Hand-over after the visit to the camping dealer

The dealer wants a flat-wick paraffin camping stove with a chimney. Anglers and van campers will use it as a small cooker, a lamp and a hand warmer. He expects to sell 1,000 a year.

**Use**
- About 500 W, for 6 hours on one filling.
- It carries anything from a 70 mm mug to a 200 mm pan, up to 2.5 kg full.
- The flame is sheltered from wind and seen from front and back.
- Lighting and trimming leave no hot loose part to put down. For trimming, 30 mm of wick must stand clear.
- It must not tip on a 15 degree slope, full or empty, whether burning with a pot on or open for lighting.
- The fuel stays below 50 °C after an hour's burning.
- It is carried upright by its own handle, full, over rough ground. It lives outdoors and in damp vans.

**Fits**
- Packed, it goes into a locker 200 wide, 160 deep and 220 mm high.
- No more than 2.2 kg dry.
- It takes the flat cotton wick that the dealer already stocks, 100 mm wide and 3 mm thick. The owner changes it with one hex key.
- It is filled from the dealer's fuel bottle, which has a flexible spout 10 mm across.

**Money**
Works cost 120 euros at most, with all tooling written off over the first year's thousand.

**Our shop**
General metalwork: presses, spinning, spot and TIG welding, turning and milling, laser and turret punching, folding, brazing, wet and powder painting. Outside we can buy castings, deep drawing, enamelling, plating, moulded rubber, glass, springs and standard fasteners.

**Design reasoning**

**What the brief comes to in numbers**

1. **Fuel.** Paraffin gives about 34 MJ a litre, or 34 kJ a millilitre, so 0.5 kW burns 0.5 × 3600 / 34 = 53 ml an hour. Six hours need 318 ml. I plan a 360 ml filling with air above it.
2. **Loads.** The full stove weighs 2.0 + 0.3 = 2.3 kg, or 23 N. Three times that, for a jerk, gives 70 N on the handle. I double the 25 N pot to 50 N, and allow a 50 N knock on the knob.

**Where the fuel sits**

3. **Tank under the burner.** A tank behind the burner would make a lower stove. But the chimney is 46 deep, so the pot's centre would stand only 23 from the front edge. With its weight about 180 up, its plumb line leaves the foot at atan(23/180) = 7 degrees. Over a central tank it stands 230 up but has 50, or 12 degrees, and the feet, which reach further out, and the stove's own weight add to that.
4. **Folded and welded tank.** Deep drawing gives fewer seams, but I reckon 20,000 euros of tools, or 20 euros a stove in the first year. The cost aim rules that out. Two folded walls and a flat floor enclose 94 cm² × 4.5 cm = 424 ml. They are 1 mm thick: 2 mm would add 27 cm³, or 0.21 kg, and use up the mass margin.
5. **Stainless 304 for the sheet.** Paint gets chipped in a van, and mild steel would then rust. Aluminium is too weak for a chimney top at an estimated 300 °C.
6. **A dry shell outside.** The base wall, back panel and four legs are riveted round the tank, so no rivet pierces a wet wall. The legs stand at the corners of a 144 × 101 base. Each is folded out at the bottom into a foot 14 wide, which reaches 10 beyond the base at front or back, since the open stove would tip too soon on the base alone. If two feet bear the full stove and the doubled pot on their tips, 73 N, each sees 36.5 × 18 / 5.25 = 125 MPa at its root, about 0.6 of the steel's yield.

**Keeping heat out of the fuel**

7. **A thin neck.** The burner stands on a neck 27.9 high with 0.8 walls. With the two ribs inside it, its section is about 240 mm², so a 40 K drop leads 16 × 0.00024 × 40 / 0.0279 = 5.5 W down it. A fluororubber gasket parts the neck's flange from the hot deck. It is 2 thick and squeezed to 1.6 at the screws, which leaves squeeze in hand where the deck bows.
8. **Breathing.** A 0.8 hole high in the neck, outside the chimney, lets air replace the fuel.

**Moving a limp wick**

9. **Toothed wheels.** The wick travels 5.5 down and 38 up from its normal setting. A sliding carrier needs that 43.5 stroke, so from a 27.9 neck it would have to run down into the fuel. Three wheels of 12 diameter stay above it. They bite 0.9 into the 3 mm wick against a tongue of the wick tube, and move it 2π × 5.1 = 32 mm a turn.
10. **Easy to turn.** A 10 N wick drag needs 51 N mm, or 5.4 N at the rim of the 19 mm knob. The shaft is stainless, since brass would lead heat to the fingers. An O-ring, squeezed by a fifth, seals it.
11. **Wick change.** Deck and wick tube are one weldment on four M3 screws, which take a 2 mm key. With them off, the neck is open.

**Air, flame and light**

12. **Air.** Ten deck slots give 586 mm². Twice the theoretical air for 500 W is about 0.29 l/s, so it enters at 0.5 m/s.
13. **Windows.** Two flat borosilicate panes, 91 × 60 × 2, show the flame. Flat glass needs no mould, which serves the cost aim. Each lies in fibre tape inside a 3 mm spacer ring, so the frame can't crush it.

**Reaching the wick without a loose hot chimney**

14. **Tilting chimney.** A lift-off chimney must be put down hot. A door that clears the 100 wick would leave 5.5 of the 111 flat front at each side. So the whole chimney tilts back 60 degrees on two friction hinges, past its balance, and rests on a stop.
15. **Lock.** A thumb nut clamps the chimney's foot to a hook of the deck. Its 0.8 cone sits in a seat, so it needs 0.8/0.7 = 1.1 turns before the bolt can slide out. The bolt's rolled tip stops the nut at two turns, so nothing comes loose.

**Carrying the pot and the stove**

16. **Pot support.** Two wings, 40 apart, sit on four folded stays. With 25 N at each wing's outer edge, a stay sees 12.5 × 32.5 / 8.7 = 47 MPa at its root. The ring's 6.5 wide strip twists at about 60 MPa.
17. **Handle.** The bail swings over the wings and hangs behind, out of the exhaust. At 70 N its flat ends see 35 × 8 / 4.3 = 65 MPa, and the chimney's ears 35 × 11.5 / 6.7 = 60 MPa.

**Making a thousand a year**

- Sheet pieces: laser cut and folded, then tumbled. Most get black stove paint; nameplate and wheels stay bright.
- Tank, neck and wick tube: continuous TIG seams, tested under water at 20 kPa. Seams stay open to the torch.
- Shaft, sleeve and lock bolt: turned stainless. Arbor, knob, nuts, filler neck and cap: turned brass, with through holes or short blind bores.
- Deck gasket: one steel-rule die, the only press tool.
- Bought: wick, panes, tape, O-rings, rivets, screws, nuts, clinch parts, wave washers.

**Putting it together**

1. Weld ribs, neck, flange and pan to the tank top; weld the wick tube into the deck. Braze filler neck, sleeve and wheels. Leak test.
2. Rivet and weld the chimney, and drill its hinge cheeks in line. Paint, with threads and bores masked.
3. Rivet the base together.
4. Through the open neck fit O-ring and wheels; push the shaft in from the right and add the knob. Screw the deck down on its gasket, with the wick threaded.
5. Lower the tank into the base and screw it down.
6. Fit the panes, hinge the chimney on, then fit lock bolt and nut and roll the bolt's tip over.
7. Add pot support, bail and cap.

**Check against the brief**

- Six hours at 500 W: met on volume, 360/53 = 6.8 h. The heat output is to be tested.
- Mug to pan, 2.5 kg: met. Its 25 N twists the ring at 30 MPa, or 52 as a pull, against a yield of about 110 at 300 °C. A 70 mug bridges the 40 gap, and nothing stands above the wings.
- Flame sheltered and seen from both sides: windows met, open from 109.5 to 159.5 up, with the wick's top at 115; wind to be tested.
- No hot loose part: met, chimney, bolt and nut stay captive. But the brass nut sits by the deck, at an estimated 110 °C, and needs a cool grip.
- Trimming: met, 40 mm clear of the tube.
- Slope of 15 degrees: met by estimate. On the 101 deep base alone, the stove would tip at 12.4 degrees when empty, open and with the bail raised or level. Its centre of gravity is then at most 100 up, so the feet, which reach 10 further out at front and back, give atan(tan 12.4 + 10/100) = 17.7 degrees. Filled, that state gives 21; open with the bail hanging it is 23; shut with a 2.5 kg pot, where the common centre lies about 176 up, 19 if the pot is centred. At 24 off centre that falls to 15, so the wings need centring marks. All are to be tested. The bail clears the feet: they lie 1.5 thick on the table, and its grip stays 3 or more above it.
- Fuel below 50 °C: to be tested; I estimate 35 to 41 °C.
- Carrying full: bail and ears see 65 MPa at most, against the same 110; the whole path through lock, hinge and deck is to be tested at 70 N, and the breathing hole for splashes.
- Outdoors and damp vans: not shown. The sheet is 304, but the clinch parts are 420, which rusts sooner; they need a better hardened grade and a damp test. The open flue needs a rain lid.
- Locker: met, 176 × 133 × 191 with the bail against the base.
- Mass: about 2.0 kg by estimate; to be weighed.
- Stocked wick, one key: met. But the deck gasket has no hard stop, so the owner must tighten the four screws gently and evenly until 1.6 high spacers are added round them.
- Spout: met, the filler thread leaves 12.9. The deck overhangs half the filler, so the spout goes in at a slant.
- 120 euros: not costed; this must be done, tooling included, before release. Folded sheet, flat glass and a single die serve it.

Still open: the knob has no end stop; a wick wound too far leaves the teeth, and the deck must come off to put it back. A stop has to be worked out, or the dealer asked. The chimney sits on the deck without a gasket; the wind test must cover that joint. If it is dropped open with the bail raised, the margin against tipping is small, so the hinges need a damper or more friction.

**It can still tip and spill burning paraffin**

The wick's passage is open to the tank, so the stove must stay upright. Tipped over alight, it would feed its own flame, so the burner needs a tip-over shutter that snuffs the wick and closes both the passage and the neck's breathing hole; this has to be worked out and tested with a full tank on each of its sides, and takes some of the 0.2 kg in hand.

Safety in a fall is therefore **missed**: the model that follows doesn't have the shutter yet, and that holds up its release.

design.py (build123d, millimetres) builds the pieces and their assembly, and ends with product, the parts list, where each made piece names the folder of its shop programs. Part 1 of 2:

FILE: design.py
"""Flat-wick paraffin camping stove: a welded tank in a riveted base, a burner that unscrews, and a glazed chimney that tilts back."""
from math import asin, atan, cos, degrees, hypot, radians, sin, sqrt, tan

from build123d import *


THICK, PLATE, SHEET, SHELL, THIN, FOIL = 3, 2, 1.5, 1.2, 1, 0.8  # gauges; every inside bend radius but that of the wick tube's hems is one thickness
M3, M3_CLEAR, M4, M4_CLEAR, M4_PITCH = 3, 3.4, 4, 4.5, 0.7
EDGE, TIP = 0.5, 0.3  # chamfers of turned pieces
PLAY, TAB_PLAY = 0.1, 0.2  # in a drilled hole, in a cut slot
RIVET_D, RIVET_HOLE, RIVET_HEAD, RIVET_CROWN = 3.2, 3.3, 6.5, 1.1

# Base; X and Y are half sizes, CUT is the size of a 45 degree corner
BASE_X, BASE_Y, BASE_CUT, BASE_H = 72, 50.5, 12.5, 58  # over the legs, without their feet
LEG_H, LEG_WING, LEG_KNEE, LEG_R = 57, 14.5, 13, 8
PAD_W, PAD_L, PAD_R = 14, 15.7, 2  # each leg's foot, folded outward: it reaches 10 beyond the base at front or back, against tipping
RIVET_ROWS, RIVET_OUT = (21, 41), 7
LEG_HOLE = 3.8  # under the rivets' heads; it takes up the scatter of the folds
WALL_Z, APRON = 6, 2.5  # between the legs, front and back reach lower
BRACKET_W, BRACKET_Z, BRACKET_REACH, CLINCH_HOLE = 12, 14, 12, 4.2  # for a clinch nut M3
TOP_SCREW_IN, TOP_GAP = 10, 0.4  # from the leg's face; between tank top and leg
BADGE_W, BADGE_H, BADGE_Z = 69, 40, 32
BADGE_PITCH, BADGE_RIVET, BADGE_HOLE = (61, 32), 2.5, 2.6

# Tank and filler
TANK_X, TANK_Y, TANK_CUT, TANK_Z = 63.5, 42, 21, 10  # 360 ml and its air space; its top weld has 3 of room at the brackets
FILLER_AT, FILLER_D, FILLER_H = (33.5, -25), 17.5, 6
SPIGOT_D, SPIGOT_L, BRAZE_GAP = 16, 3.5, 0.1
CAP_D, CAP_H = 19.5, 7
CAP_THREAD, CAP_PITCH, PLUG_L = 14, 1, 7.5  # M14 x 1
SEAT_D, SEAT_L, GROOVE_D = 14.6, 2.2, 12.2  # gland for an O-ring 12 x 1.5
WICK_SLOT = (102, 6)  # in the tank top; oil that the wheels wring out runs back here
VENT_D, VENT_Z = 0.8, 76  # the tank breathes through this hole in the neck's left end, too fine for a flame to pass

# Burner: deck and wick tube are one tight weldment, screwed to the neck's flange on a gasket that also keeps heat from the tank
NECK_X, NECK_FRONT, NECK_REAR, DECK_Z = 52.5, -13.8, 7, 89.5  # the neck stands 3 forward of the middle to house the wheels
DECK_SCREW_X, DECK_SCREW_Y, SCREW_EAR = 50.5, (-18.5, 12), 5
SEAL_T, SEAL_GAP, SEAL_W, SEAL_R = 2, 1.6, 3, 2  # the gasket, free and squeezed at the screws; it follows the deck's bow between them
WICK_W, WICK_T, WICK_TOP = 100, 3, 115
WICK_DOWN, WICK_UP, WICK_OUT = 5.5, 10, 38  # to put it out, to the highest flame, to trim it
WICK_SLACK, WICK_FOLD = 31, 6  # its end lies on the tank's floor
TUBE_W, TUBE_GAP, TUBE_TOP = 101, 3.6, 112.5  # inside
TUBE_Z, TUBE_HEM, TUBE_PLAY = 86.5, 6, 0.4
TONGUE_W, TONGUE_L = 92, 16  # the tube's back runs on behind the wheels
AIR_SLOT, AIR_PITCH, AIR_COUNT, AIR_Y = (14, 4.5), 17, 5, 18.5

# Wick raiser: it goes into the open neck after all welding, and comes out again with one set screw
WHEEL_R, WHEEL_ROOT, TEETH, WHEEL_PITCH = 6, 4.9, 14, 33  # the teeth pinch the wick by 0.9
ARBOR_D, ARBOR_BORE, ARBOR_SCREW_X, END_PLAY = 8, 4.1, 16.5, 0.5  # the arbor lies between the ribs and keeps the shaft in
SHAFT_Y, SHAFT_Z = -6.3, 78.5
SHAFT_D, SHAFT_LEAD, SHAFT_FLAT, ARBOR_FLAT, KNOB_FLAT, FLAT_TURN = 3.9, 1.5, 1.3, 6, 4, -25
RIB_X, RIB_GAP, RIB_HOLE, RIB_TAB = 37, 0.5, 4.2, (5, 1.7)  # two ribs carry the shaft's far end and the sleeve's head
SLEEVE_D = 5.6
GLAND_HEAD, GLAND_D, GLAND_L = 8, 5.5, 1.5  # in the sleeve's head an O-ring 3.8 x 1 is squeezed on the shaft by a fifth
KNOB_X, KNOB_D, KNOB_H = 86.5, 19, 6.5
KNOB_BORE, KNOB_GAP = 5.3, 1  # the knob is pushed home on the shaft, clear of the sleeve

# Chimney
SHELL_X, SHELL_Y, SHELL_CUT, SHELL_TOP = 68.5, 23, 13, 175
FLANGE_X, SEAM_X, SEAM_PITCH = 76.5, 73, 36  # these rivets are set with a long nosepiece, 8 across
RIM, RIM_EAR_X, RIM_EAR_W = 2, 78, 9
FOOT_OPENING, FLUE = (110, 41.5, 6), (114, 30, 8)
WINDOW, WINDOW_Z = (81, 50, 2), 134.5
FRAME, LOBE_R = (97.5, 67, 6), 5
FRAME_SCREWS = [(-32.5, -35), (32.5, -35), (0, 35)]
PANE, PANE_T, TAPE_T = (91, 60, 3), 2, 0.8
POCKET, SPACER_LOBE = (93, 62, 3.5), 4.5  # the spacer shuts the taped pane in all round; the frame squeezes the tape by a third

# Sliding lock: the nut's cone sits in a seat of the foot until it is slackened by over a turn; then the bolt slides left
LOCK_X, LOCK_Y, LOCK_TRAVEL, LOCK_TURNS = 5, -33.5, 12.5, 2
TAB_X, TAB_Y, HOOK_MOUTH = 12.5, -40, -2
BOLT_HEAD, BOLT_HEAD_H = 8, 3.5
BOLT_NECK, BOLT_NECK_H, BOLT_FLATS = 6.2, 3.9, [(5, 0), (4.2, 1.7)]  # flats: across, and the height at which they begin
BOLT_L, RELIEF_D, RELIEF_L, BOLT_TIP, BOLT_TIP_H = 9.8, 3, 1.4, 4.4, 0.4
TIP_BORE = 2.2  # the tip is hollow, so that a radial riveter rolls it over without upsetting thread or relief
HOOK_SLOT, HOOK_FLARE, LOCK_SLOT, LOCK_SEAT = 5.4, 4, 4.4, 8.8
NUT_D, NUT_H = 11, 7
CONE_D, CONE_H, NUT_RECESS, NUT_RECESS_L, NUT_BORE = 8.5, 0.8, 6.5, 1.2, 5.5

# Friction hinge: two cheeks on the chimney's rear corners turn on lugs of the deck; their fingers stop on its edge.
# It lies so high and far back that the open chimney only just passes its balance, and the hanging bail clears the table
HINGE_Y, HINGE_Z, OPEN = 40, 104, 60
CHEEK_X, CHEEK_H, FINGER_W, LUG_W = 52.5, 44, 8, 12  # CHEEK_X: the inner face

# Pot support and bail
HEIGHT, STUD_X = 191, 64.5
WING, WING_SLOT, WING_Y = (156, 35, 11), (138, 18, 2.5), 37.5
STAY_W, STAY_ROOT_X, STAY_TIP_X, STAY_ANGLE = 13, 33.5, 44, 28
EAR_X, EAR_W, PIVOT_Z = 79.5, 10, 182.5
PIVOT_D, PIVOT_EYE, PIVOT_HOLE, WASHER_GAP = 5, 5.2, 4.1, 0.7  # shoulder screws of bail and hinge, each with a wave washer DIN 137 M5
BAIL_W, BAIL_L, BAIL_HANG = 11.5, 167, 25
GRIP_L, GRIP_W, GRIP_LIP = 146, 14, 6

# Worked out
TANK_TOP_Z, FOOT_Z = BASE_H - PLATE, DECK_Z + PLATE
SHELL_Z, SUPPORT_Z = FOOT_Z + PLATE, SHELL_TOP + PLATE
FLOOR_Z = TANK_Z + THIN
TUBE_BEND_X, WICK_Y = (TUBE_W - TUBE_GAP) / 2, (TUBE_GAP - WICK_T) / 2  # the wheels keep the wick against the tube's back
SEAL_Z = DECK_Z - SEAL_GAP
THROAT_X, THROAT_FRONT, THROAT_REAR = NECK_X - FOIL, NECK_FRONT + FOIL, TUBE_GAP / 2 + FOIL + PLAY  # the flange's opening
RIB_REAR = -TUBE_GAP / 2 - FOIL - RIB_GAP
RIB_Y = (THROAT_FRONT + RIB_REAR) / 2
SHAFT_START, SHAFT_END, ARBOR_L = -RIB_X - PLATE - 2 * SHAFT_LEAD, KNOB_X + KNOB_BORE, 2 * RIB_X - END_PLAY
SLEEVE_L, GLAND_HEAD_L = KNOB_X - KNOB_GAP - RIB_X, THROAT_X - RIB_X
LUG_X, PIN_L = CHEEK_X - WASHER_GAP, WASHER_GAP + PLATE
NUT_FLOOR = BOLT_L - 2 * PLATE - LOCK_TURNS * M4_PITCH  # of the nut's counterbore
PIP_L = BOLT_TIP_H * (BOLT_TIP ** 2 - TIP_BORE ** 2) / (RELIEF_D ** 2 - TIP_BORE ** 2)  # the bolt's tip before it is riveted
BAIL_X, PIVOT_L = EAR_X + WASHER_GAP - SHEET, WASHER_GAP + SHEET
BAIL_REST = degrees(asin((BASE_Y + RIVET_CROWN + 2 * SHEET) / hypot(BAIL_L + SHEET, GRIP_W / 2)) + atan(GRIP_W / 2 / (BAIL_L + SHEET)))  # its grip meets the legs' rivets

# Places. A corner's +y points outward from the middle of its leg; a fastener's +z points to its head.
SIDES = (-1, 1)
HALVES = [Rot(0, 0, 0), Rot(0, 0, 180)]
CORNERS = [Pos(x * (BASE_X - BASE_CUT / 2), y * (BASE_Y - BASE_CUT / 2)) * Rot(0, 0, turn)
           for x, y, turn in [(-1, -1, 135), (1, -1, 225), (1, 1, 315), (-1, 1, 45)]]
LEG_FACE = BASE_CUT / sqrt(2)
LEG_WINGS = [Pos(s * LEG_FACE, 0) * Rot(0, 0, -45 * s) for s in SIDES]
MID_RIVETS = [Pos(0, 0, z) * Rot(-90, 0, 0) for z in RIVET_ROWS]
WING_RIVETS = [wing * Pos(s * RIVET_OUT, 0) * row for s, wing in zip(SIDES, LEG_WINGS) for row in MID_RIVETS]
TOP_SCREWS = [corner * Pos(0, -TOP_SCREW_IN) for corner in CORNERS]
BADGE_AT = Pos(0, SHEET - BASE_Y, BADGE_Z) * Rot(90, 0, 0)
BADGE_RIVETS = GridLocations(*BADGE_PITCH, 2, 2).locations
SEAM_RIVETS = [Pos(s * SEAM_X, -SHELL, WINDOW_Z + k * SEAM_PITCH) * Rot(90, 0, 0) for s in SIDES for k in (-1, 0, 1)]
WINDOW_AT = Pos(0, -SHELL_Y, WINDOW_Z) * Rot(90, 0, 0)
WHEELS_X = [k * WHEEL_PITCH for k in (-1, 0, 1)]
DECK_SCREWS = [(s * DECK_SCREW_X, y) for s in SIDES for y in DECK_SCREW_Y]
STUDS = [(s * STUD_X, 0) for s in SIDES]
ON_Z, ON_Y = (Align.CENTER, Align.CENTER, Align.MIN), (Align.CENTER, Align.MIN)
UNDER_Z = (Align.CENTER, Align.CENTER, Align.MAX)


def corners(x, y, cut, inset=0):
    """An oblong with cut corners, anticlockwise from the rear of its left side."""
    x, y, cut = x - inset, y - inset, cut - inset * (2 - sqrt(2))
    return [(-x, y - cut), (-x, cut - y), (cut - x, -y), (x - cut, -y), (x, cut - y), (x, y - cut), (x - cut, y), (cut - x, y)]


def octagon(x, y, cut, inset=0, r=2):
    with BuildSketch() as shape:
        Polygon(*corners(x, y, cut, inset), align=None)
        fillet(shape.vertices(), r)
    return shape.sketch


def folded(t, height, *points):
    """A strip that stands on z = 0, folded along this middle line."""
    with BuildPart() as strip:
        with BuildSketch():
            with BuildLine():
                FilletPolyline(*points, radius=1.5 * t)
            trace(line_width=t)
        extrude(amount=height)
    return strip.part


def flange(t, width, angle, outline):
    """A bend that rises from a sheet's edge along x, and the flat outline that follows it."""
    with BuildPart() as bent:
        with BuildSketch(Plane.XZ):
            Rectangle(width, t, align=ON_Y)
        revolve(axis=Axis((0, 0, 2 * t), (1, 0, 0)), revolution_arc=angle)
        with BuildSketch(Pos(0, 0, 2 * t) * Rot(angle, 0, 0) * Pos(0, 0, -2 * t)):
            add(outline)
        extrude(amount=t)
    return bent.part


def lug(t, width, reach, hole):
    """A round-ended flange with a hole at reach beyond its bend."""
    with BuildSketch() as outline:
        with BuildLine():
            Polyline((-width / 2, reach), (-width / 2, 0), (width / 2, 0), (width / 2, reach))
            CenterArc((0, reach), width / 2, 0, 180)
        make_face()
        with Locations((0, reach)):
            Circle(hole / 2, mode=Mode.SUBTRACT)
    return flange(t, width, 90, outline.sketch)


def lip(t, width, length, r):
    with BuildSketch() as outline:
        Rectangle(width, length, align=ON_Y)
        fillet(outline.vertices().group_by(Axis.Y)[-1], r)
    return flange(t, width, 90, outline.sketch)


def rim():
    """The outline that deck and chimney foot share."""
    with BuildSketch() as shape:
        add(octagon(SHELL_X, SHELL_Y, SHELL_CUT, -RIM))
        RectangleRounded(2 * RIM_EAR_X, RIM_EAR_W, 2)
    return shape.sketch


def seal_corners(rear):
    """The outline of neck flange and gasket, with an ear for each screw."""
    inner, outer = DECK_SCREW_X - SCREW_EAR, DECK_SCREW_X + SCREW_EAR
    front, back = DECK_SCREW_Y[0] - SCREW_EAR, DECK_SCREW_Y[1] + SCREW_EAR
    right = [(inner, THROAT_FRONT - SEAL_W), (inner, front), (outer, front), (outer, back), (inner, back), (inner, rear)]
    return right + [(-x, y) for x, y in reversed(right)]


def seal_plate(rear, t):
    with BuildPart() as plate:
        with BuildSketch() as outline:
            Polygon(*seal_corners(rear), align=None)
            fillet(outline.vertices(), SEAL_R)
            with Locations((0, THROAT_FRONT)):
                RectangleRounded(2 * THROAT_X, THROAT_REAR - THROAT_FRONT, SEAL_R / 2, align=ON_Y, mode=Mode.SUBTRACT)
            with Locations(*DECK_SCREWS):
                Circle(M3_CLEAR / 2, mode=Mode.SUBTRACT)
        extrude(amount=t)
    return plate.part


def surround(opening, lobe, t):
    """A plate round a window, with a lobe for each screw."""
    with BuildPart() as plate:
        with BuildSketch():
            RectangleRounded(*FRAME)
            with Locations(*FRAME_SCREWS):
                Circle(lobe)
                Circle(M4_CLEAR / 2, mode=Mode.SUBTRACT)
            RectangleRounded(*opening, mode=Mode.SUBTRACT)
        extrude(amount=t)
    return plate.part


# ---- Base
def make_leg():
    run, mid = LEG_WING / sqrt(2), SHEET / 2
    x, y = LEG_FACE + run - mid / sqrt(2), -run - mid / sqrt(2)
    knee = LEG_FACE - mid * tan(radians(22.5))
    blank = Pos(0, 0, 2 * SHEET) * folded(SHEET, LEG_H - 2 * SHEET, (-x, y), (-knee, -mid), (knee, -mid), (x, y))
    pad = lip(SHEET, PAD_W, PAD_L, PAD_R)
    with BuildSketch() as wing:
        Polygon((SHEET, 0), (LEG_WING, LEG_KNEE), (LEG_WING, LEG_H), (SHEET, LEG_H), align=None)
        fillet(wing.vertices().group_by(Axis.X)[-1], LEG_R)
    with BuildPart() as leg:
        add(blank)
        with Locations((0, -SHEET, 2 * SHEET)):
            add(pad, rotation=(-90, 0, 0))
        with BuildSketch(LEG_WINGS[1] * Rot(90, 0, 0)):
            with Locations((SHEET, 0)):
                Rectangle(LEG_WING, LEG_H, align=Align.MIN)
            add(wing.sketch, mode=Mode.SUBTRACT)
        cut = extrude(amount=SHEET, mode=Mode.SUBTRACT)
        mirror(cut, about=Plane.YZ, mode=Mode.SUBTRACT)
        with Locations(*MID_RIVETS, *WING_RIVETS):
            Hole(LEG_HOLE / 2, 2 * SHEET)
    return leg.part


def make_base_wall():
    line = corners(BASE_X, BASE_Y, BASE_CUT, 1.5 * SHEET)
    x, y = line[6][0] + 1, line[6][1] - 1  # it ends short of the back panel
    blank = folded(SHEET, TANK_TOP_Z - WALL_Z, (-x, y), *line[:6], (x, y))
    with BuildPart() as wall:
        add(blank)
        with Locations((0, 1.5 * SHEET - BASE_Y)):
            Box(2 * (BASE_X - BASE_CUT - 2 * SHEET), SHEET, APRON, align=UNDER_Z)
        with Locations((0, 0, -WALL_Z)):
            with Locations(*[corner * rivet for corner in CORNERS for rivet in MID_RIVETS + WING_RIVETS]):
                Hole(RIVET_HOLE / 2, 3 * SHEET)
            with Locations(*[BADGE_AT * rivet for rivet in BADGE_RIVETS]):
                Hole(BADGE_HOLE / 2, 2 * SHEET)
    return wall.part


def make_back_panel():  # its seams lie under the rear legs
    with BuildPart() as panel:
        with BuildSketch():
            with Locations((0, -APRON)):
                Rectangle(2 * (BASE_X - BASE_CUT - SHEET), TANK_TOP_Z - WALL_Z + APRON, align=ON_Y)
            with Locations(*[(s * (BASE_X - BASE_CUT - RIVET_OUT), z - WALL_Z) for s in SIDES for z in RIVET_ROWS]):
                Circle(RIVET_HOLE / 2, mode=Mode.SUBTRACT)
        extrude(amount=SHEET)
    return panel.part


def make_bracket():  # z = 0 is its top, y = 0 the wall
    drop = TANK_TOP_Z - BRACKET_Z
    shelf = lip(SHEET, BRACKET_W, BRACKET_REACH - 2 * SHEET, 2)
    with BuildPart() as bracket:
        with Locations((0, 0, -2 * SHEET)):
            Box(BRACKET_W, SHEET, drop - 2 * SHEET, align=(Align.CENTER, Align.MAX, Align.MAX))
            add(shelf, rotation=(90, 0, 0))
        with Locations(*[Pos(0, 0, -TANK_TOP_Z) * rivet for rivet in MID_RIVETS]):
            Hole(RIVET_HOLE / 2, 2 * SHEET)
        with Locations((0, 2 * SHEET - TOP_SCREW_IN)):
            Hole(CLINCH_HOLE / 2, 2 * SHEET)
    return bracket.part


def make_nameplate():
    with BuildPart() as plate:
        with BuildSketch():
            RectangleRounded(BADGE_W, BADGE_H, 0.5)
            with Locations(*BADGE_RIVETS):
                Circle(BADGE_HOLE / 2, mode=Mode.SUBTRACT)
        extrude(amount=FOIL)
    return plate.part


# ---- Tank
def make_tank_top():
    outline = octagon(BASE_X, BASE_Y, BASE_CUT, SHEET + TOP_GAP)
    with BuildPart() as top:
        with BuildSketch():
            add(outline)
            RectangleRounded(*WICK_SLOT, 1, mode=Mode.SUBTRACT)
            with Locations(FILLER_AT):
                Circle(SPIGOT_D / 2 + BRAZE_GAP, mode=Mode.SUBTRACT)
            with Locations(*[(s * (RIB_X + PLATE / 2), RIB_Y) for s in SIDES]):  # for the ribs' tabs
                Rectangle(PLATE + TAB_PLAY, RIB_TAB[0] + TAB_PLAY, mode=Mode.SUBTRACT)
            with Locations(*TOP_SCREWS):
                Circle(M3_CLEAR / 2, mode=Mode.SUBTRACT)
        extrude(amount=PLATE)
    return top.part


def make_tank_wall():  # one half
    line = corners(TANK_X, TANK_Y, TANK_CUT, THIN / 2)
    return folded(THIN, TANK_TOP_Z - FLOOR_Z, (line[0][0], 0), *line[1:5], (line[5][0], 0))


def make_tank_floor():
    outline = octagon(TANK_X, TANK_Y, TANK_CUT)
    with BuildPart() as floor:
        extrude(outline, amount=THIN)
    return floor.part


def make_filler_neck():
    with BuildPart() as neck:
        Cylinder(FILLER_D / 2, FILLER_H, align=ON_Z)
        chamfer(neck.edges().sort_by(Axis.Z)[-1], TIP)
        Cylinder(SPIGOT_D / 2, SPIGOT_L, align=UNDER_Z)
        with Locations((0, 0, FILLER_H)):
            CounterBoreHole(CAP_THREAD / 2, SEAT_D / 2, SEAT_L)
        chamfer(neck.faces().sort_by(Axis.Z)[-1].inner_wires()[0].edges(), TIP)  # leads the ring in
    return neck.part


def make_cap():  # knurled rim
    with BuildPart() as cap:
        Cylinder(CAP_D / 2, CAP_H, align=ON_Z)
        chamfer(cap.edges().filter_by(GeomType.CIRCLE), EDGE)
        Cylinder(GROOVE_D / 2, SEAT_L, align=UNDER_Z)
        with Locations((0, 0, -SEAT_L)):
            Cylinder(CAP_THREAD / 2, PLUG_L - SEAT_L, align=UNDER_Z)
        chamfer(cap.edges().sort_by(Axis.Z)[0], 0.7 * CAP_PITCH)
    return cap.part


# ---- Burner
def make_neck():
    x, front, rear = NECK_X - FOIL / 2, NECK_FRONT + FOIL / 2, NECK_REAR - FOIL
    blank = folded(FOIL, SEAL_Z - PLATE - BASE_H, (-x, rear), (-x, front), (x, front), (x, rear))
    with BuildPart() as neck:
        add(blank)
        with Locations(Pos(NECK_X, SHAFT_Y, SHAFT_Z - BASE_H) * Rot(0, 90, 0)):
            Hole((SLEEVE_D + PLAY) / 2, 2 * FOIL)
        with Locations(Pos(-NECK_X, SHAFT_Y, VENT_Z - BASE_H) * Rot(0, -90, 0)):
            Hole(VENT_D / 2, 2 * FOIL)
    return neck.part


def make_neck_back():
    with BuildPart() as back:
        Box(2 * NECK_X, SEAL_Z - PLATE - BASE_H, FOIL, align=(Align.CENTER, Align.MIN, Align.MIN))
    return back.part


def make_neck_flange():  # its opening lies against the ribs in front and the wick tube behind, and so sets the wheels' pinch
    return seal_plate(NECK_REAR + PLATE, PLATE)


def make_deck_gasket():
    return seal_plate(THROAT_REAR + SEAL_W, SEAL_T)


def make_tube_back():  # hemmed round both edges of the wick
    with BuildPart() as tube:
        with BuildSketch():
            SlotOverall(TUBE_W + 2 * FOIL, TUBE_GAP + 2 * FOIL)
            SlotOverall(TUBE_W, TUBE_GAP, mode=Mode.SUBTRACT)
            Rectangle(2 * (TUBE_BEND_X - TUBE_HEM), TUBE_GAP + 2 * FOIL, align=(Align.CENTER, Align.MAX), mode=Mode.SUBTRACT)
        extrude(amount=TUBE_TOP - TUBE_Z)
        with Locations((0, (TUBE_GAP + FOIL) / 2)):
            Box(TONGUE_W, FOIL, TONGUE_L, align=UNDER_Z)
    return tube.part


def make_tube_front():
    with BuildPart() as front:
        Box(2 * (TUBE_BEND_X - TUBE_HEM), TUBE_TOP - TUBE_Z, FOIL, align=(Align.CENTER, Align.MIN, Align.MIN))
    return front.part

def make_wheel():
    tooth = [(WHEEL_ROOT, -0.35), (WHEEL_R, -0.08), (WHEEL_R, 0.08), (WHEEL_ROOT, 0.35)]  # radius, share of a pitch
    with BuildPart() as wheel:
        with BuildSketch():
            Polygon(*[Vector(r, 0).rotate(Axis.Z, (k + share) * 360 / TEETH) for k in range(TEETH) for r, share in tooth], align=None)
            Circle((ARBOR_D + BRAZE_GAP) / 2, mode=Mode.SUBTRACT)
        extrude(amount=SHEET / 2, both=True)
    return wheel.part


def make_arbor():  # the wheels are brazed on it, spaced by a comb
    with BuildPart() as arbor:
        Cylinder(ARBOR_D / 2, ARBOR_L)
        Hole(ARBOR_BORE / 2)
        with Locations(Pos(0, 0, ARBOR_SCREW_X) * Rot(-90, 0, 0)):
            Cylinder(M3 / 2, ARBOR_D, align=ON_Z, mode=Mode.SUBTRACT)
    return arbor.part

def make_shaft():  # along z from the middle of the wick; a long taper leads it through the O-ring; flats toward +y for the set screws
    with BuildPart() as shaft:
        with Locations((0, 0, SHAFT_START + SHAFT_LEAD)):
            Cylinder(SHAFT_D / 2, SHAFT_END - SHAFT_START - SHAFT_LEAD, align=ON_Z)
            Cone(SHAFT_D / 2 - EDGE, SHAFT_D / 2, SHAFT_LEAD, align=UNDER_Z)
        chamfer(shaft.edges().sort_by(Axis.Z)[-1], TIP)
        for start, length in (ARBOR_SCREW_X - ARBOR_FLAT / 2, ARBOR_FLAT), (SHAFT_END - KNOB_FLAT, KNOB_FLAT):
            with Locations((0, SHAFT_FLAT, start)):
                Box(SHAFT_D, SHAFT_D, length, align=(Align.CENTER, Align.MIN, Align.MIN), mode=Mode.SUBTRACT)
    return shaft.part


def bush(outside, bore, length):
    with BuildPart() as ring:
        Cylinder(outside / 2, length, align=ON_Z)
        Hole(bore / 2)
    return ring.part


def make_sleeve():  # its head lies inside the neck
    with BuildPart() as sleeve:
        Cylinder(SLEEVE_D / 2, SLEEVE_L, align=ON_Z)
        Cylinder(GLAND_HEAD / 2, GLAND_HEAD_L, align=ON_Z)
        with Locations(Rot(180, 0, 0)):
            CounterBoreHole((SHAFT_D + PLAY) / 2, GLAND_D / 2, GLAND_L)
        chamfer(sleeve.faces().sort_by(Axis.Z)[0].inner_wires()[0].edges(), TIP)
    return sleeve.part


def rib(hole, notched):
    """Its tab stands in the tank top, its head in the flange's opening, and the neck is set against it.
    x runs rearward and y upward from the shaft."""
    with BuildPart() as plate:
        with BuildSketch():
            with Locations((RIB_Y - SHAFT_Y, BASE_H - SHAFT_Z)):
                Rectangle(RIB_REAR - THROAT_FRONT, SEAL_Z - RIB_GAP - BASE_H, align=ON_Y)
                Rectangle(*RIB_TAB, align=(Align.CENTER, Align.MAX))
            Circle(hole / 2, mode=Mode.SUBTRACT)
            if notched:
                Rectangle(hole, hole, align=(Align.MIN, Align.CENTER), mode=Mode.SUBTRACT)
        extrude(amount=PLATE)
    return plate.part


def make_bearing_rib():
    return rib(RIB_HOLE, False)


def make_sleeve_rib():  # with the neck's end wall it takes a knock on the knob
    return rib(GLAND_HEAD + PLAY, True)


def make_knob():  # knurled rim
    with BuildPart() as knob:
        Cylinder(KNOB_D / 2, KNOB_H, align=ON_Z)
        chamfer(knob.edges().filter_by(GeomType.CIRCLE), EDGE)
        Cylinder((SHAFT_D + PLAY) / 2, KNOB_BORE, align=ON_Z, mode=Mode.SUBTRACT)
        with Locations(Pos(0, 0, KNOB_H / 2) * Rot(-90, 0, 0)):
            Cylinder(M3 / 2, KNOB_D, align=ON_Z, mode=Mode.SUBTRACT)  # set screw
    return knob.part


def make_deck():
    root = LUG_X - 2 * PLATE
    outline, ear = rim(), lug(PLATE, LUG_W, HINGE_Z - DECK_Z - 2 * PLATE, PIVOT_EYE)
    with BuildPart() as deck:
        with BuildSketch():
            add(outline)
            with Locations(((TAB_X + HOOK_MOUTH) / 2, TAB_Y / 2)):  # the lock's hook
                RectangleRounded(TAB_X - HOOK_MOUTH, -TAB_Y, 1)
            with Locations((LOCK_X - LOCK_TRAVEL / 2, LOCK_Y)):
                Rectangle(LOCK_TRAVEL + BOLT_NECK, HOOK_SLOT, mode=Mode.SUBTRACT)
            with Locations((HOOK_MOUTH, LOCK_Y)):
                RegularPolygon(HOOK_FLARE, 4, mode=Mode.SUBTRACT)
            Rectangle(2 * (root - 1), HINGE_Y, align=ON_Y)  # hinge tongue
            with Locations((0, HINGE_Y)):
                Rectangle(2 * root, LUG_W)
            SlotOverall(TUBE_W + 2 * FOIL + TUBE_PLAY, TUBE_GAP + 2 * FOIL + TUBE_PLAY, mode=Mode.SUBTRACT)
            with Locations(*DECK_SCREWS):
                Circle(M3 / 2, mode=Mode.SUBTRACT)
            with GridLocations(AIR_PITCH, 2 * AIR_Y, AIR_COUNT, 2):
                SlotOverall(*AIR_SLOT, mode=Mode.SUBTRACT)
        extrude(amount=PLATE)
        with Locations(*[Pos(s * root, HINGE_Y) * Rot(0, 0, -90 * s) for s in SIDES]):
            add(ear)
    return deck.part


# ---- Chimney
def make_foot():
    outline = rim()
    with BuildPart() as foot:
        with BuildSketch():
            add(outline)
            with Locations((0, TAB_Y / 2)):
                RectangleRounded(2 * TAB_X, -TAB_Y, 1)
            with Locations((LOCK_X - LOCK_TRAVEL / 2, LOCK_Y)):
                Rectangle(LOCK_TRAVEL + BOLT_NECK, LOCK_SLOT, mode=Mode.SUBTRACT)
            with Locations((LOCK_X, LOCK_Y)):
                Circle(LOCK_SEAT / 2, mode=Mode.SUBTRACT)
            with Locations(*[(s * (CHEEK_X + PLATE / 2), SHELL_Y) for s in SIDES]):  # for the cheeks' toes
                Rectangle(PLATE + TAB_PLAY, RIM, align=ON_Y, mode=Mode.SUBTRACT)
            RectangleRounded(*FOOT_OPENING, mode=Mode.SUBTRACT)
        extrude(amount=PLATE)
    return foot.part


def make_cheek():  # x runs rearward and y upward from the hinge; its toe stands in a notch of the foot
    wall, low = SHELL_Y - HINGE_Y, FOOT_Z - HINGE_Z
    stop = Vector(SHELL_Y + RIM - HINGE_Y, DECK_Z - HINGE_Z).rotate(Axis.Z, OPEN)  # the deck's edge, when the chimney is open
    tip, back, boss = stop.Y - 4, stop.X + FINGER_W, -LUG_W / 2
    with BuildPart() as cheek:
        with BuildSketch() as outline:
            Polygon((wall, low), (wall + RIM, low), (boss, boss), (stop.X, boss), (stop.X, tip), (back, tip), (back, 0),
                    (wall + 4, low + CHEEK_H), (wall, low + CHEEK_H), align=None)
            fillet(outline.vertices().filter_by(lambda corner: corner.X > wall + RIM + 1), 2)
            Circle(PIVOT_HOLE / 2, mode=Mode.SUBTRACT)
        extrude(amount=PLATE)
    return cheek.part


def make_shell():  # one half of the chimney
    line, y = corners(SHELL_X, SHELL_Y, SHELL_CUT, SHELL / 2), -SHELL / 2
    blank = folded(SHELL, SHELL_TOP - SHELL_Z, (-FLANGE_X, y), (line[0][0], y), *line[1:5], (line[5][0], y), (FLANGE_X, y))
    with BuildPart() as shell:
        add(blank)
        with BuildSketch(Pos(0, 0, -SHELL_Z) * WINDOW_AT):
            RectangleRounded(*WINDOW)
            with Locations(*FRAME_SCREWS):
                Circle(M4_CLEAR / 2)
        extrude(amount=-SHELL, mode=Mode.SUBTRACT)
        with Locations(*[Pos(0, 0, -SHELL_Z) * rivet for rivet in SEAM_RIVETS]):
            Hole(RIVET_HOLE / 2, 2 * SHELL)
    return shell.part


def make_crown():  # the chimney's top plate, with the bail's ears
    root = EAR_X - 2 * PLATE
    outline = octagon(SHELL_X, SHELL_Y, SHELL_CUT, -RIM / 2)
    ear = lug(PLATE, EAR_W, PIVOT_Z - SHELL_TOP - 2 * PLATE, PIVOT_HOLE)
    with BuildPart() as crown:
        with BuildSketch():
            add(outline)
            Rectangle(2 * root, EAR_W)
            RectangleRounded(*FLUE, mode=Mode.SUBTRACT)
            with Locations(*STUDS):
                Circle(M4 / 2, mode=Mode.SUBTRACT)  # for clinch studs
        extrude(amount=PLATE)
        with Locations(*[Pos(s * root, 0) * Rot(0, 0, -90 * s) for s in SIDES]):
            add(ear)
    return crown.part


def make_frame():
    return surround(WINDOW, LOBE_R, SHEET)


def make_spacer():
    return surround(POCKET, SPACER_LOBE, THICK)


def make_lock_bolt(tip=(BOLT_TIP, BOLT_TIP_H)):  # its stepped flats run in the deck's hook and the foot's slot, and keep it from turning
    with BuildPart() as bolt:
        Cylinder(BOLT_HEAD / 2, BOLT_HEAD_H, align=UNDER_Z)
        Cylinder(RELIEF_D / 2, BOLT_NECK_H + RELIEF_L, align=ON_Z)
        with Locations((0, 0, BOLT_L)):
            Cylinder(M4 / 2, BOLT_L - BOLT_NECK_H - RELIEF_L, align=UNDER_Z)
        chamfer(bolt.edges().sort_by(Axis.Z)[0:1] + bolt.edges().sort_by(Axis.Z)[-1:], EDGE)
        Cylinder(BOLT_NECK / 2, BOLT_NECK_H, align=ON_Z)
        with Locations(*[half * Pos(0, across / 2, z) for half in HALVES for across, z in BOLT_FLATS]):
            Box(BOLT_HEAD, BOLT_HEAD, BOLT_L, align=(Align.CENTER, Align.MIN, Align.MIN), mode=Mode.SUBTRACT)
        with Locations((0, 0, BOLT_L)):
            Cylinder(tip[0] / 2, tip[1], align=ON_Z)
            Cylinder(TIP_BORE / 2, tip[1], align=ON_Z, mode=Mode.SUBTRACT)
    return bolt.part


def make_lock_nut():  # a thumb nut with a cone, hollow for the bolt's neck and its riveted tip
    plain = make_thumb_nut()
    with BuildPart() as nut:
        add(plain)
        Cone(CONE_D / 2 - CONE_H, CONE_D / 2, CONE_H, align=UNDER_Z)
        with Locations((0, 0, -CONE_H)):
            Cylinder(NUT_RECESS / 2, NUT_RECESS_L, align=ON_Z, mode=Mode.SUBTRACT)
        with Locations((0, 0, NUT_H)):
            Hole(NUT_BORE / 2, NUT_H - NUT_FLOOR)
    return nut.part


def make_thumb_nut():  # knurled rim
    with BuildPart() as nut:
        Cylinder(NUT_D / 2, NUT_H, align=ON_Z)
        chamfer(nut.edges().filter_by(GeomType.CIRCLE), EDGE)
        Hole(M4 / 2)
    return nut.part


# ---- Pot support and bail
def make_support():  # a ring on the crown, with four stays that rise into the wings' slots
    slope = radians(STAY_ANGLE)
    rise = HEIGHT - SUPPORT_Z - 2 * PLATE + PLATE * cos(slope)
    length = rise / sin(slope)
    root = WING_Y + WING_SLOT[1] / 2 - 2 * PLATE * sin(slope) - length * cos(slope)
    outline, stays = octagon(STUD_X + NUT_D / 2, root - 1, SHELL_CUT, r=4), []
    for s in SIDES:
        splay = s * (STAY_TIP_X - STAY_ROOT_X)
        with BuildSketch() as stay:
            Polygon((-STAY_W / 2, 0), (STAY_W / 2, 0), (splay + STAY_W / 2, length), (splay - STAY_W / 2, length), align=None)
        stays.append(Pos(s * STAY_ROOT_X, root) * flange(PLATE, STAY_W, STAY_ANGLE, stay.sketch))
    with BuildPart() as support:
        with BuildSketch():
            add(outline)
            with GridLocations(2 * STAY_ROOT_X, 0, 2, 1):
                Rectangle(STAY_W, 2 * root)
            RectangleRounded(*FLUE, mode=Mode.SUBTRACT)
            with Locations(*STUDS):
                Circle(M4_CLEAR / 2, mode=Mode.SUBTRACT)
        extrude(amount=PLATE)
        with Locations(*HALVES):
            add(stays)
    return support.part


def make_wing():
    with BuildPart() as wing:
        with BuildSketch():
            RectangleRounded(*WING)
            RectangleRounded(*WING_SLOT, mode=Mode.SUBTRACT)
        extrude(amount=PLATE)
    return wing.part


def make_bail():  # two lips, folded away from the fingers, make the grip
    arm, edge = lug(SHEET, BAIL_W, BAIL_L - 2 * SHEET, PIVOT_EYE), lip(SHEET, GRIP_L, GRIP_LIP, 4)
    with BuildPart() as bail:
        Box(2 * BAIL_X, BAIL_W, SHEET, align=ON_Z)
        Box(GRIP_L, GRIP_W, SHEET, align=ON_Z)
        with Locations(*[half * Pos(BAIL_X, 0) * Rot(0, 0, -90) for half in HALVES]):
            add(arm)
        with Locations(*[half * Pos(0, GRIP_W / 2, SHEET) * Rot(0, 180, 0) for half in HALVES]):
            add(edge)
    return bail.part


# ---- Bought
def make_wick():  # z = 0 is the tank's floor
    with BuildPart() as wick:
        with BuildLine(Plane.YZ) as run:
            FilletPolyline((0, WICK_TOP - FLOOR_Z), (0, WICK_T / 2), (WICK_SLACK, WICK_T / 2), radius=WICK_FOLD)
        with BuildSketch(Plane.XY.offset(WICK_TOP - FLOOR_Z)):
            SlotOverall(WICK_W, WICK_T)
        sweep(path=run.line)
    return wick.part


def make_pane():
    with BuildPart() as pane:
        with BuildSketch():
            RectangleRounded(*PANE)
        extrude(amount=PANE_T / 2, both=True)
    return pane.part


def make_gasket():  # felt tape folded round the pane's edge; the fold is drawn square
    pane = make_pane()
    with BuildPart() as gasket:
        with BuildSketch():
            RectangleRounded(*PANE)
            offset(amount=TAPE_T)
            RectangleRounded(*WINDOW, mode=Mode.SUBTRACT)
        extrude(amount=PANE_T / 2 + TAPE_T, both=True)
        add(pane, mode=Mode.SUBTRACT)
    return gasket.part


def make_rivet(d, grip, head, crown, tail, bore=0):  # as set; body and mandrel in one
    with BuildPart() as rivet:
        with BuildSketch(Plane.XZ):
            with BuildLine():
                Polyline((d / 4, crown), (0, crown), (0, -grip - tail), (0.55 * d, -grip - tail), (0.72 * d, -grip - tail / 3),
                         (0.72 * d, -grip), (d / 2, -grip), (d / 2, 0), (head / 2, 0), (head / 2, 0.4))
                TangentArc((d / 4, crown), (head / 2, 0.4), tangent=(1, 0))
            make_face()
        revolve(axis=Axis.Z)
        if bore:
            with Locations((0, 0, crown)):
                Hole(bore / 2, crown)
    return rivet.part


def make_screw(d, length, head, height, key, shoulder=None):
    with BuildPart() as screw:
        if height:
            Cylinder(head / 2, height, align=ON_Z)
            chamfer(screw.edges().sort_by(Axis.Z)[-1], TIP)
        Cylinder(d / 2, length, align=UNDER_Z)
        if shoulder:
            Cylinder(*shoulder, align=UNDER_Z)
        with BuildSketch(Plane.XY.offset(height)):
            RegularPolygon(key / 2, 6, major_radius=False)
        extrude(amount=-0.55 * d, mode=Mode.SUBTRACT)
    return screw.part


def make_button_screw(length):  # ISO 7380 M3
    with BuildPart() as screw:
        with BuildSketch(Plane.XZ):
            with BuildLine():
                Polyline((1.15, 1.65), (0, 1.65), (0, -length), (M3 / 2, -length), (M3 / 2, 0), (5.7 / 2, 0), (5.7 / 2, 0.25))
                RadiusArc((1.15, 1.65), (5.7 / 2, 0.25), 3.5)
            make_face()
        revolve(axis=Axis.Z)
        with BuildSketch(Plane.XY.offset(1.65)):
            RegularPolygon(1, 6, major_radius=False)
        extrude(amount=-1, mode=Mode.SUBTRACT)
    return screw.part


def make_nut(height):
    with BuildPart() as nut:
        with BuildSketch():
            RegularPolygon(7 / 2, 6, major_radius=False)
            Circle(M4 / 2, mode=Mode.SUBTRACT)
        extrude(amount=height)
    return nut.part


def make_clinch_nut():
    with BuildPart() as nut:
        Cylinder(6.3 / 2, 1.5, align=ON_Z)
        Cylinder(CLINCH_HOLE / 2, 0.9, align=UNDER_Z)
        Hole(M3 / 2)
    return nut.part


def make_stud():  # its flush head is left off
    with BuildPart() as stud:
        Cylinder(M4 / 2, 10, align=ON_Z)
    return stud.part


def make_o_ring(bore, cord):
    with BuildPart() as ring:
        Torus((bore + cord) / 2, cord / 2)
    return ring.part


if __name__ == "__main__":
    leg, bracket, tank_wall, wheel, shell = make_leg(), make_bracket(), make_tank_wall(), make_wheel(), make_shell()
    frame, pane, gasket, spacer, wing = make_frame(), make_pane(), make_gasket(), make_spacer(), make_wing()
    thumb_nut, cheek, deck_screw = make_thumb_nut(), make_cheek(), make_button_screw(6)
    washer, nut, pivot_nut, clinch_nut, stud = bush(10, 5.3, 0.5), make_nut(3.2), make_nut(4.2), make_clinch_nut(), make_stud()
    leg_rivet, corner_rivet, seam_rivet = (make_rivet(RIVET_D, grip, RIVET_HEAD, RIVET_CROWN, 4.5, 2) for grip in (2 * SHEET, 3 * SHEET, 2 * SHELL))
    brass_rivet = make_rivet(BADGE_RIVET, FOIL + SHEET, 7, 1.6, 1.2)
    top_screw, frame_screw = make_screw(M3, 6, 5.5, 3, 2.5), make_screw(M4, 10, 8, 1.5, 2)
    pivot_screw, hinge_pin = (make_screw(M4, shoulder + 7, 8, 1.5, 2, (PIVOT_D / 2, shoulder)) for shoulder in (PIVOT_L, PIN_L))

    on_shaft = Pos(0, SHAFT_Y, SHAFT_Z) * Rot(FLAT_TURN + 90, 0, 0) * Rot(0, 90, 0)
    hinges = [Pos(s * CHEEK_X, HINGE_Y, HINGE_Z) * Rot(0, -90 * s, 0) for s in SIDES]
    on_edge = Plane.YZ.location
    on_filler = Pos(*FILLER_AT, BASE_H + FILLER_H)
    windows = [half * WINDOW_AT for half in HALVES]
    window_screws = [window * Pos(*at) for window in windows for at in FRAME_SCREWS]
    pivots = [half * Pos(EAR_X, 0, PIVOT_Z) * Rot(0, 90, 0) * Rot(0, 0, 90) for half in HALVES]

    assembly = Compound(children=[
        Pos(0, 0, WALL_Z) * make_base_wall(),  # Base wall-1
        Pos(0, BASE_Y - SHEET, WALL_Z) * Rot(90, 0, 0) * make_back_panel(),  # Back panel-1
        *[corner * leg for corner in CORNERS],  # Leg
        *[corner * Pos(0, -2 * SHEET, TANK_TOP_Z) * bracket for corner in CORNERS],  # Bracket
        *[at * Pos(0, 0, TANK_TOP_Z - SHEET) * Rot(180, 0, 0) * clinch_nut for at in TOP_SCREWS],  # Clinch nut
        *[corner * at * leg_rivet for corner in CORNERS for at in WING_RIVETS],  # Leg rivet
        *[corner * at * corner_rivet for corner in CORNERS for at in MID_RIVETS],  # Corner rivet
        BADGE_AT * make_nameplate(),  # Nameplate-1
        *[BADGE_AT * at * Pos(0, 0, FOIL) * brass_rivet for at in BADGE_RIVETS],  # Brass rivet
        Pos(0, 0, TANK_TOP_Z) * make_tank_top(),  # Tank top-1
        *[half * Pos(0, 0, FLOOR_Z) * tank_wall for half in HALVES],  # Tank wall
        Pos(0, 0, TANK_Z) * make_tank_floor(),  # Tank floor-1
        *[at * Pos(0, 0, BASE_H) * top_screw for at in TOP_SCREWS],  # Top screw
        Pos(*FILLER_AT, BASE_H) * make_filler_neck(),  # Filler neck-1
        on_filler * make_cap(),  # Filler cap-1
        on_filler * Pos(0, 0, -SEAT_L / 2) * make_o_ring(12, 1.5),  # Cap O-ring-1
        Pos(0, 0, BASE_H) * make_neck(),  # Burner neck-1
        Pos(0, NECK_REAR, BASE_H) * Rot(90, 0, 0) * make_neck_back(),  # Neck back-1
        Pos(0, 0, SEAL_Z - PLATE) * make_neck_flange(),  # Neck flange-1
        Pos(0, 0, DECK_Z - (SEAL_GAP + SEAL_T) / 2) * make_deck_gasket(),  # Deck gasket-1
        *[Pos(*at, SEAL_Z - PLATE) * Rot(180, 0, 0) * deck_screw for at in DECK_SCREWS],  # Deck screw

        Pos(0, 0, TUBE_Z) * make_tube_back(),  # Wick tube back-1
        Pos(0, -TUBE_GAP / 2, TUBE_Z) * Rot(90, 0, 0) * make_tube_front(),  # Wick tube front-1
        Pos(0, WICK_Y, FLOOR_Z) * make_wick(),  # Wick-1
        on_shaft * make_shaft(),  # Wick shaft-1
        *[on_shaft * Pos(0, 0, x) * wheel for x in WHEELS_X],  # Wick wheel
        on_shaft * make_arbor(),  # Wheel arbor-1
        on_shaft * Pos(0, SHAFT_FLAT + 3, ARBOR_SCREW_X) * Rot(-90, 0, 0) * make_screw(M3, 3, 0, 0, 1.5),  # Arbor screw-1

        on_shaft * Pos(0, 0, RIB_X) * make_sleeve(),  # Shaft sleeve-1
        Pos(RIB_X, SHAFT_Y, SHAFT_Z) * on_edge * make_sleeve_rib(),  # Sleeve rib-1
        Pos(-RIB_X - PLATE, SHAFT_Y, SHAFT_Z) * on_edge * make_bearing_rib(),  # Bearing rib-1
        on_shaft * Pos(0, 0, RIB_X + GLAND_L - 0.6) * make_o_ring(3.8, 1),  # Packing O-ring-1
        on_shaft * Pos(0, 0, KNOB_X) * make_knob(),  # Wick knob-1
        on_shaft * Pos(0, SHAFT_FLAT + 6, KNOB_X + KNOB_H / 2) * Rot(-90, 0, 0) * make_screw(M3, 6, 0, 0, 1.5),  # Set screw-1
        Pos(0, 0, DECK_Z) * make_deck(),  # Deck-1
        *[at * Pos(0, 0, PIN_L) * hinge_pin for at in hinges],  # Hinge pin
        *[Pos(x, HINGE_Y, HINGE_Z) * on_edge * cheek for x in (-CHEEK_X - PLATE, CHEEK_X)],  # Hinge cheek
        Pos(0, 0, FOOT_Z) * make_foot(),  # Chimney foot-1
        *[half * Pos(0, 0, SHELL_Z) * shell for half in HALVES],  # Chimney half
        *[at * seam_rivet for at in SEAM_RIVETS],  # Seam rivet
        Pos(0, 0, SHELL_TOP) * make_crown(),  # Chimney crown-1
        *[Pos(*at, SHELL_TOP) * stud for at in STUDS],  # Stud
        *[window * Pos(0, 0, THICK / 2) * pane for window in windows],  # Pane
        *[window * Pos(0, 0, THICK / 2) * gasket for window in windows],  # Pane gasket
        *[window * Pos(0, 0, THICK) * frame for window in windows],  # Window frame
        *[window * spacer for window in windows],  # Spacer
        *[at * Pos(0, 0, THICK + SHEET) * frame_screw for at in window_screws],  # Frame screw
        *[at * Pos(0, 0, -SHELL) * Rot(180, 0, 0) * nut for at in window_screws],  # Nut
        Pos(LOCK_X, LOCK_Y, DECK_Z) * make_lock_bolt(),  # Lock bolt-1
        Pos(LOCK_X, LOCK_Y, SHELL_Z) * make_lock_nut(),  # Lock nut-1
        Pos(0, 0, SUPPORT_Z) * make_support(),  # Pot support-1
        *[Pos(0, s * WING_Y, HEIGHT - PLATE) * wing for s in SIDES],  # Support wing
        *[Pos(*at, SUPPORT_Z + PLATE) * thumb_nut for at in STUDS],  # Thumb nut
        Pos(0, 0, PIVOT_Z) * Rot(BAIL_HANG, 0, 0) * Pos(0, 0, -BAIL_L) * make_bail(),  # Bail-1
        *[at * washer for at in pivots + hinges],  # Wave washer
        *[at * Pos(0, 0, PIVOT_L) * pivot_screw for at in pivots],  # Pivot screw
        *[at * Pos(0, 0, -PLATE) * Rot(180, 0, 0) * pivot_nut for at in pivots + hinges],  # Pivot nut
    ])

    def copies(name, last, first=1):
        return [f"{name}-{k}" for k in range(first, last + 1)]

    def made(name, finish="black paint", material="stainless steel 304", **more):
        return {name: {"folder": name.lower().replace(" ", "_"), "material": material, "finish": finish, **more}}

    def bought(name, part, finish="stainless steel", material="stainless steel 304", **more):
        return {name: {"bought": part, "material": material, "finish": finish, **more}}

    def thread(male, d, pitch, start, end):
        return [{"male": male, "d": d, "pitch": pitch, "from": [0, 0, start], "to": [0, 0, end]}]

    def put(names, way=None, travel=30):
        step = {"put": [names] if isinstance(names, str) else names}
        return step | {"from": list(way), "travel": travel} if way else step

    def axis_of(place):
        return Plane(place).z_dir

    UP, DOWN, FRONT, REAR, LEFT, RIGHT = (0, 0, 1), (0, 0, -1), (0, -1, 0), (0, 1, 0), (-1, 0, 0), (1, 0, 0)
    outward = [Plane(corner).y_dir for corner in CORNERS]
    bail_range = [BAIL_REST - BAIL_HANG, 360 - BAIL_REST - BAIL_HANG]
    feed = radians(WICK_Y - SHAFT_Y - WICK_T / 2)  # mm of wick a degree of the knob
    cap_off = 360 * PLUG_L / CAP_PITCH
    slack, plumb = 360 * LOCK_TURNS, OPEN - BAIL_HANG  # swung out so far, the bail hangs plumb from the open chimney

    product = {
        "name": "Flat-wick camping stove",
        "yearly": 1000,
        "pieces": {
            **{name: made(name)[name] for name in [
                "Base wall", "Back panel", "Leg", "Bracket", "Tank top", "Tank wall", "Tank floor", "Burner neck", "Neck back",
                "Neck flange", "Wick tube back", "Wick tube front", "Sleeve rib", "Bearing rib", "Deck", "Chimney foot", "Chimney half",
                "Hinge cheek", "Chimney crown", "Window frame", "Spacer", "Pot support", "Support wing", "Bail"]},
            **made("Nameplate", "stainless steel"),
            **made("Wick wheel", "stainless steel"),
            **made("Deck gasket", "black rubber", "rubber FKM"),
            **made("Shaft sleeve", material="stainless steel 303"),
            **made("Wheel arbor", "brass", "brass C360"),
            **made("Lock bolt", "stainless steel", set=True, threads=thread(True, M4, M4_PITCH, BOLT_NECK_H + RELIEF_L, BOLT_L)),
            **made("Lock nut", "brass", "brass C360", threads=thread(False, M4, M4_PITCH, NUT_RECESS_L - CONE_H, NUT_FLOOR)),
            **made("Wick shaft", "stainless steel", "stainless steel 303"),  # brass would lead the burner's heat to the knob
            **made("Wick knob", "brass", "brass C360"),
            **made("Thumb nut", "brass", "brass C360", threads=thread(False, M4, M4_PITCH, 0, NUT_H)),
            **made("Filler neck", "brass", "brass C360", threads=thread(False, CAP_THREAD, CAP_PITCH, -SPIGOT_L, FILLER_H - SEAT_L)),
            **made("Filler cap", "brass", "brass C360", threads=thread(True, CAP_THREAD, CAP_PITCH, -PLUG_L, -SEAT_L)),
            **bought("Leg rivet", "stainless blind rivet 3.2 x 8, dome, black, grip 3 to 5, set in two sheets", "black paint", set=True),
            **bought("Corner rivet", "stainless blind rivet 3.2 x 8, dome, black, grip 3 to 5, set in three sheets", "black paint", set=True),
            **bought("Seam rivet", "stainless blind rivet 3.2 x 6, dome, black, grip 0.5 to 3", "black paint", set=True),
            **bought("Brass rivet", "brass single-cap rivet, head 7, post 2.5 x 4", "brass", "brass C260", set=True),
            **bought("Top screw", "ISO4762 M3x6"),
            **bought("Deck screw", "ISO7380 M3x6", "blackened steel"),
            **bought("Set screw", "ISO4026 M3x6"),
            **bought("Arbor screw", "ISO4026 M3x3"),
            **bought("Frame screw", "ultra-low-head socket screw M4 x 10, A2", threads=thread(True, M4, M4_PITCH, 0, -10)),
            **bought("Pivot screw", "ultra-low-head shoulder screw 5 x 2.2, M4 x 7, A2", threads=thread(True, M4, M4_PITCH, -PIVOT_L, -PIVOT_L - 7)),
            **bought("Hinge pin", "ultra-low-head shoulder screw 5 x 2.7, M4 x 7, A2", threads=thread(True, M4, M4_PITCH, -PIN_L, -PIN_L - 7)),
            **bought("Pivot nut", "all-metal lock nut DIN 980 M4, A2", threads=thread(False, M4, M4_PITCH, 0, 4.2)),
            **bought("Wave washer", "DIN137 M5", "blackened steel", "stainless spring steel 301"),
            **bought("Nut", "ISO4032 M4"),
            # Clinch parts must be harder than the sheet: a hardened stainless made for 304
            **bought("Stud", "STUD M4x10", material="stainless steel 420"),
            **bought("Clinch nut", "CLINCH M3", material="stainless steel 420"),
            **bought("Cap O-ring", "ORING 12x1.5", "black rubber", "rubber FKM"),
            **bought("Packing O-ring", "ORING 3.8x1", "black rubber", "rubber FKM"),
            **bought("Pane", "borosilicate glass 91 x 60 x 2, edges ground", "clear", "glass", grams=24),
            **bought("Pane gasket", "glass-fibre felt tape 14 x 0.8, 550 C", "black felt", "glass-fibre felt", grams=2),
            **bought("Wick", "flat woven cotton wick 100 x 3, 135 long", "#cfc39a fabric", "cotton fabric", grams=19),
        },
        "bodies": {
            "base": ["Base wall-1"],
            "chimney": ["Chimney foot-1", "Chimney crown-1", "Pot support-1", *copies("Chimney half", 2), *copies("Seam rivet", 6),
                        *copies("Hinge cheek", 2), *copies("Stud", 2), *copies("Pane", 2), *copies("Pane gasket", 2), *copies("Window frame", 2),
                        *copies("Spacer", 2), *copies("Frame screw", 6), *copies("Nut", 6), *copies("Pivot nut", 4), *copies("Support wing", 2),
                        *copies("Thumb nut", 2), *copies("Wave washer", 4), *copies("Pivot screw", 2), *copies("Hinge pin", 2)],
            "bolt": ["Lock bolt-1"],
            "lock nut": ["Lock nut-1"],
            "bail": ["Bail-1"],
            "raiser": ["Wick shaft-1", *copies("Wick wheel", 3), "Wheel arbor-1", "Arbor screw-1", "Wick knob-1", "Set screw-1"],
            "wick": ["Wick-1"],
            "cap": ["Filler cap-1", "Cap O-ring-1"],
        },
        "joins": [
            # TIG welds. Every seam of tank, neck and flange, both seams of the wick tube (over a copper mandrel) and its joint
            # to the deck are continuous, and are tested under water at 20 kPa before painting; ribs and chimney are stitched
            *[[a, b, "weld"] for a, others in {
                "Burner neck-1": ["Sleeve rib-1", "Bearing rib-1", "Neck back-1", "Neck flange-1", "Tank top-1"],
                "Neck back-1": ["Neck flange-1", "Tank top-1"],
                "Tank top-1": ["Sleeve rib-1", "Bearing rib-1"],
                "Wick tube back-1": ["Wick tube front-1", "Deck-1"],
                "Wick tube front-1": ["Deck-1"],
                "Tank wall-1": ["Tank wall-2", "Tank top-1", "Tank floor-1"],
                "Tank wall-2": ["Tank top-1", "Tank floor-1"],
                "Chimney foot-1": copies("Chimney half", 2) + copies("Hinge cheek", 2),
                "Chimney crown-1": copies("Chimney half", 2),
                "Chimney half-2": copies("Hinge cheek", 2),
                "Pot support-1": copies("Support wing", 2)}.items() for b in others],
            # Silver braze by torch
            ["Filler neck-1", "Tank top-1", "solder"], ["Shaft sleeve-1", "Burner neck-1", "solder"], ["Shaft sleeve-1", "Sleeve rib-1", "solder"],
            *[[name, "Wheel arbor-1", "solder"] for name in copies("Wick wheel", 3)],
            # Clinched: the sheet flows into their undercut and knurl
            *[[name, "Chimney crown-1", "press"] for name in copies("Stud", 2)],
            *[[f"Clinch nut-{k}", f"Bracket-{k}", "press"] for k in range(1, 5)],
            # A blind rivet's end is swollen by its mandrel, a cap rivet's is rolled over
            *[[name, "Back panel-1" if name in ("Leg rivet-9", "Leg rivet-10", "Leg rivet-15", "Leg rivet-16") else "Base wall-1", "stake"]
              for name in copies("Leg rivet", 16) + copies("Brass rivet", 4)],
            *[[name, f"Bracket-{k // 2 + 1}", "stake"] for k, name in enumerate(copies("Corner rivet", 8))],
            *[[name, "Chimney half-2", "stake"] for name in copies("Seam rivet", 6)],
        ],
        "joints": [
            # If the bail is left where it lies, the base pushes it round its pivots; it stays 3 or more above the table
            {"name": "tilt", "type": "hinge", "on": "base", "moves": "chimney", "at": [0, HINGE_Y, HINGE_Z], "axis": LEFT,
             "range": [0, OPEN], "after": {"lock nut": slack, "lock": LOCK_TRAVEL, "bail": plumb}, "holds_by": ["Wave washer-3", "Deck-1"]},
            {"name": "lock", "type": "slide", "on": "chimney", "moves": "bolt", "at": [LOCK_X, LOCK_Y, FOOT_Z], "axis": LEFT,
             "range": [0, LOCK_TRAVEL], "after": {"lock nut": slack}, "holds_by": ["Lock nut-1", "Chimney foot-1"]},
            {"name": "lock nut", "type": "screw", "on": "bolt", "moves": "lock nut", "at": [LOCK_X, LOCK_Y, SHELL_Z], "axis": UP,
             "pitch": M4_PITCH, "range": [0, slack]},
            {"name": "bail", "type": "hinge", "on": "chimney", "moves": "bail", "at": [0, 0, PIVOT_Z], "axis": RIGHT,
             "range": bail_range, "holds_by": ["Wave washer-1", "Bail-1"]},
            # As on all such burners the knob has no stops: the wick leaves the teeth 36 down or 97 up, and is then put back with the
            # deck unscrewed. The limp wick is drawn stiff, so the ranges are those of its use
            {"name": "knob", "type": "hinge", "on": "base", "moves": "raiser", "at": [0, SHAFT_Y, SHAFT_Z], "axis": RIGHT,
             "range": [-WICK_DOWN / feed, WICK_OUT / feed], "holds_by": ["Packing O-ring-1", "Wick shaft-1"]},
            {"name": "wick", "type": "slide", "on": "base", "moves": "wick", "at": [0, 0, TUBE_TOP], "axis": UP,
             "range": [-WICK_DOWN, WICK_OUT], "comes_out": True},
            {"name": "cap", "type": "screw", "on": "base", "moves": "cap", "at": [*FILLER_AT, BASE_H], "axis": UP,
             "pitch": CAP_PITCH, "range": [0, cap_off], "comes_out": True},
        ],
        "couples": [{"follows": "wick", "drive": "knob", "friction": True, "between": ["Wick-1", "Wick wheel-2"]}],
        "bends": [["Wick-1", name] for name in ("Tank floor-1", "Tank top-1", "Wick tube back-1", "Neck back-1", "Deck-1")],  # its limp end follows the tube
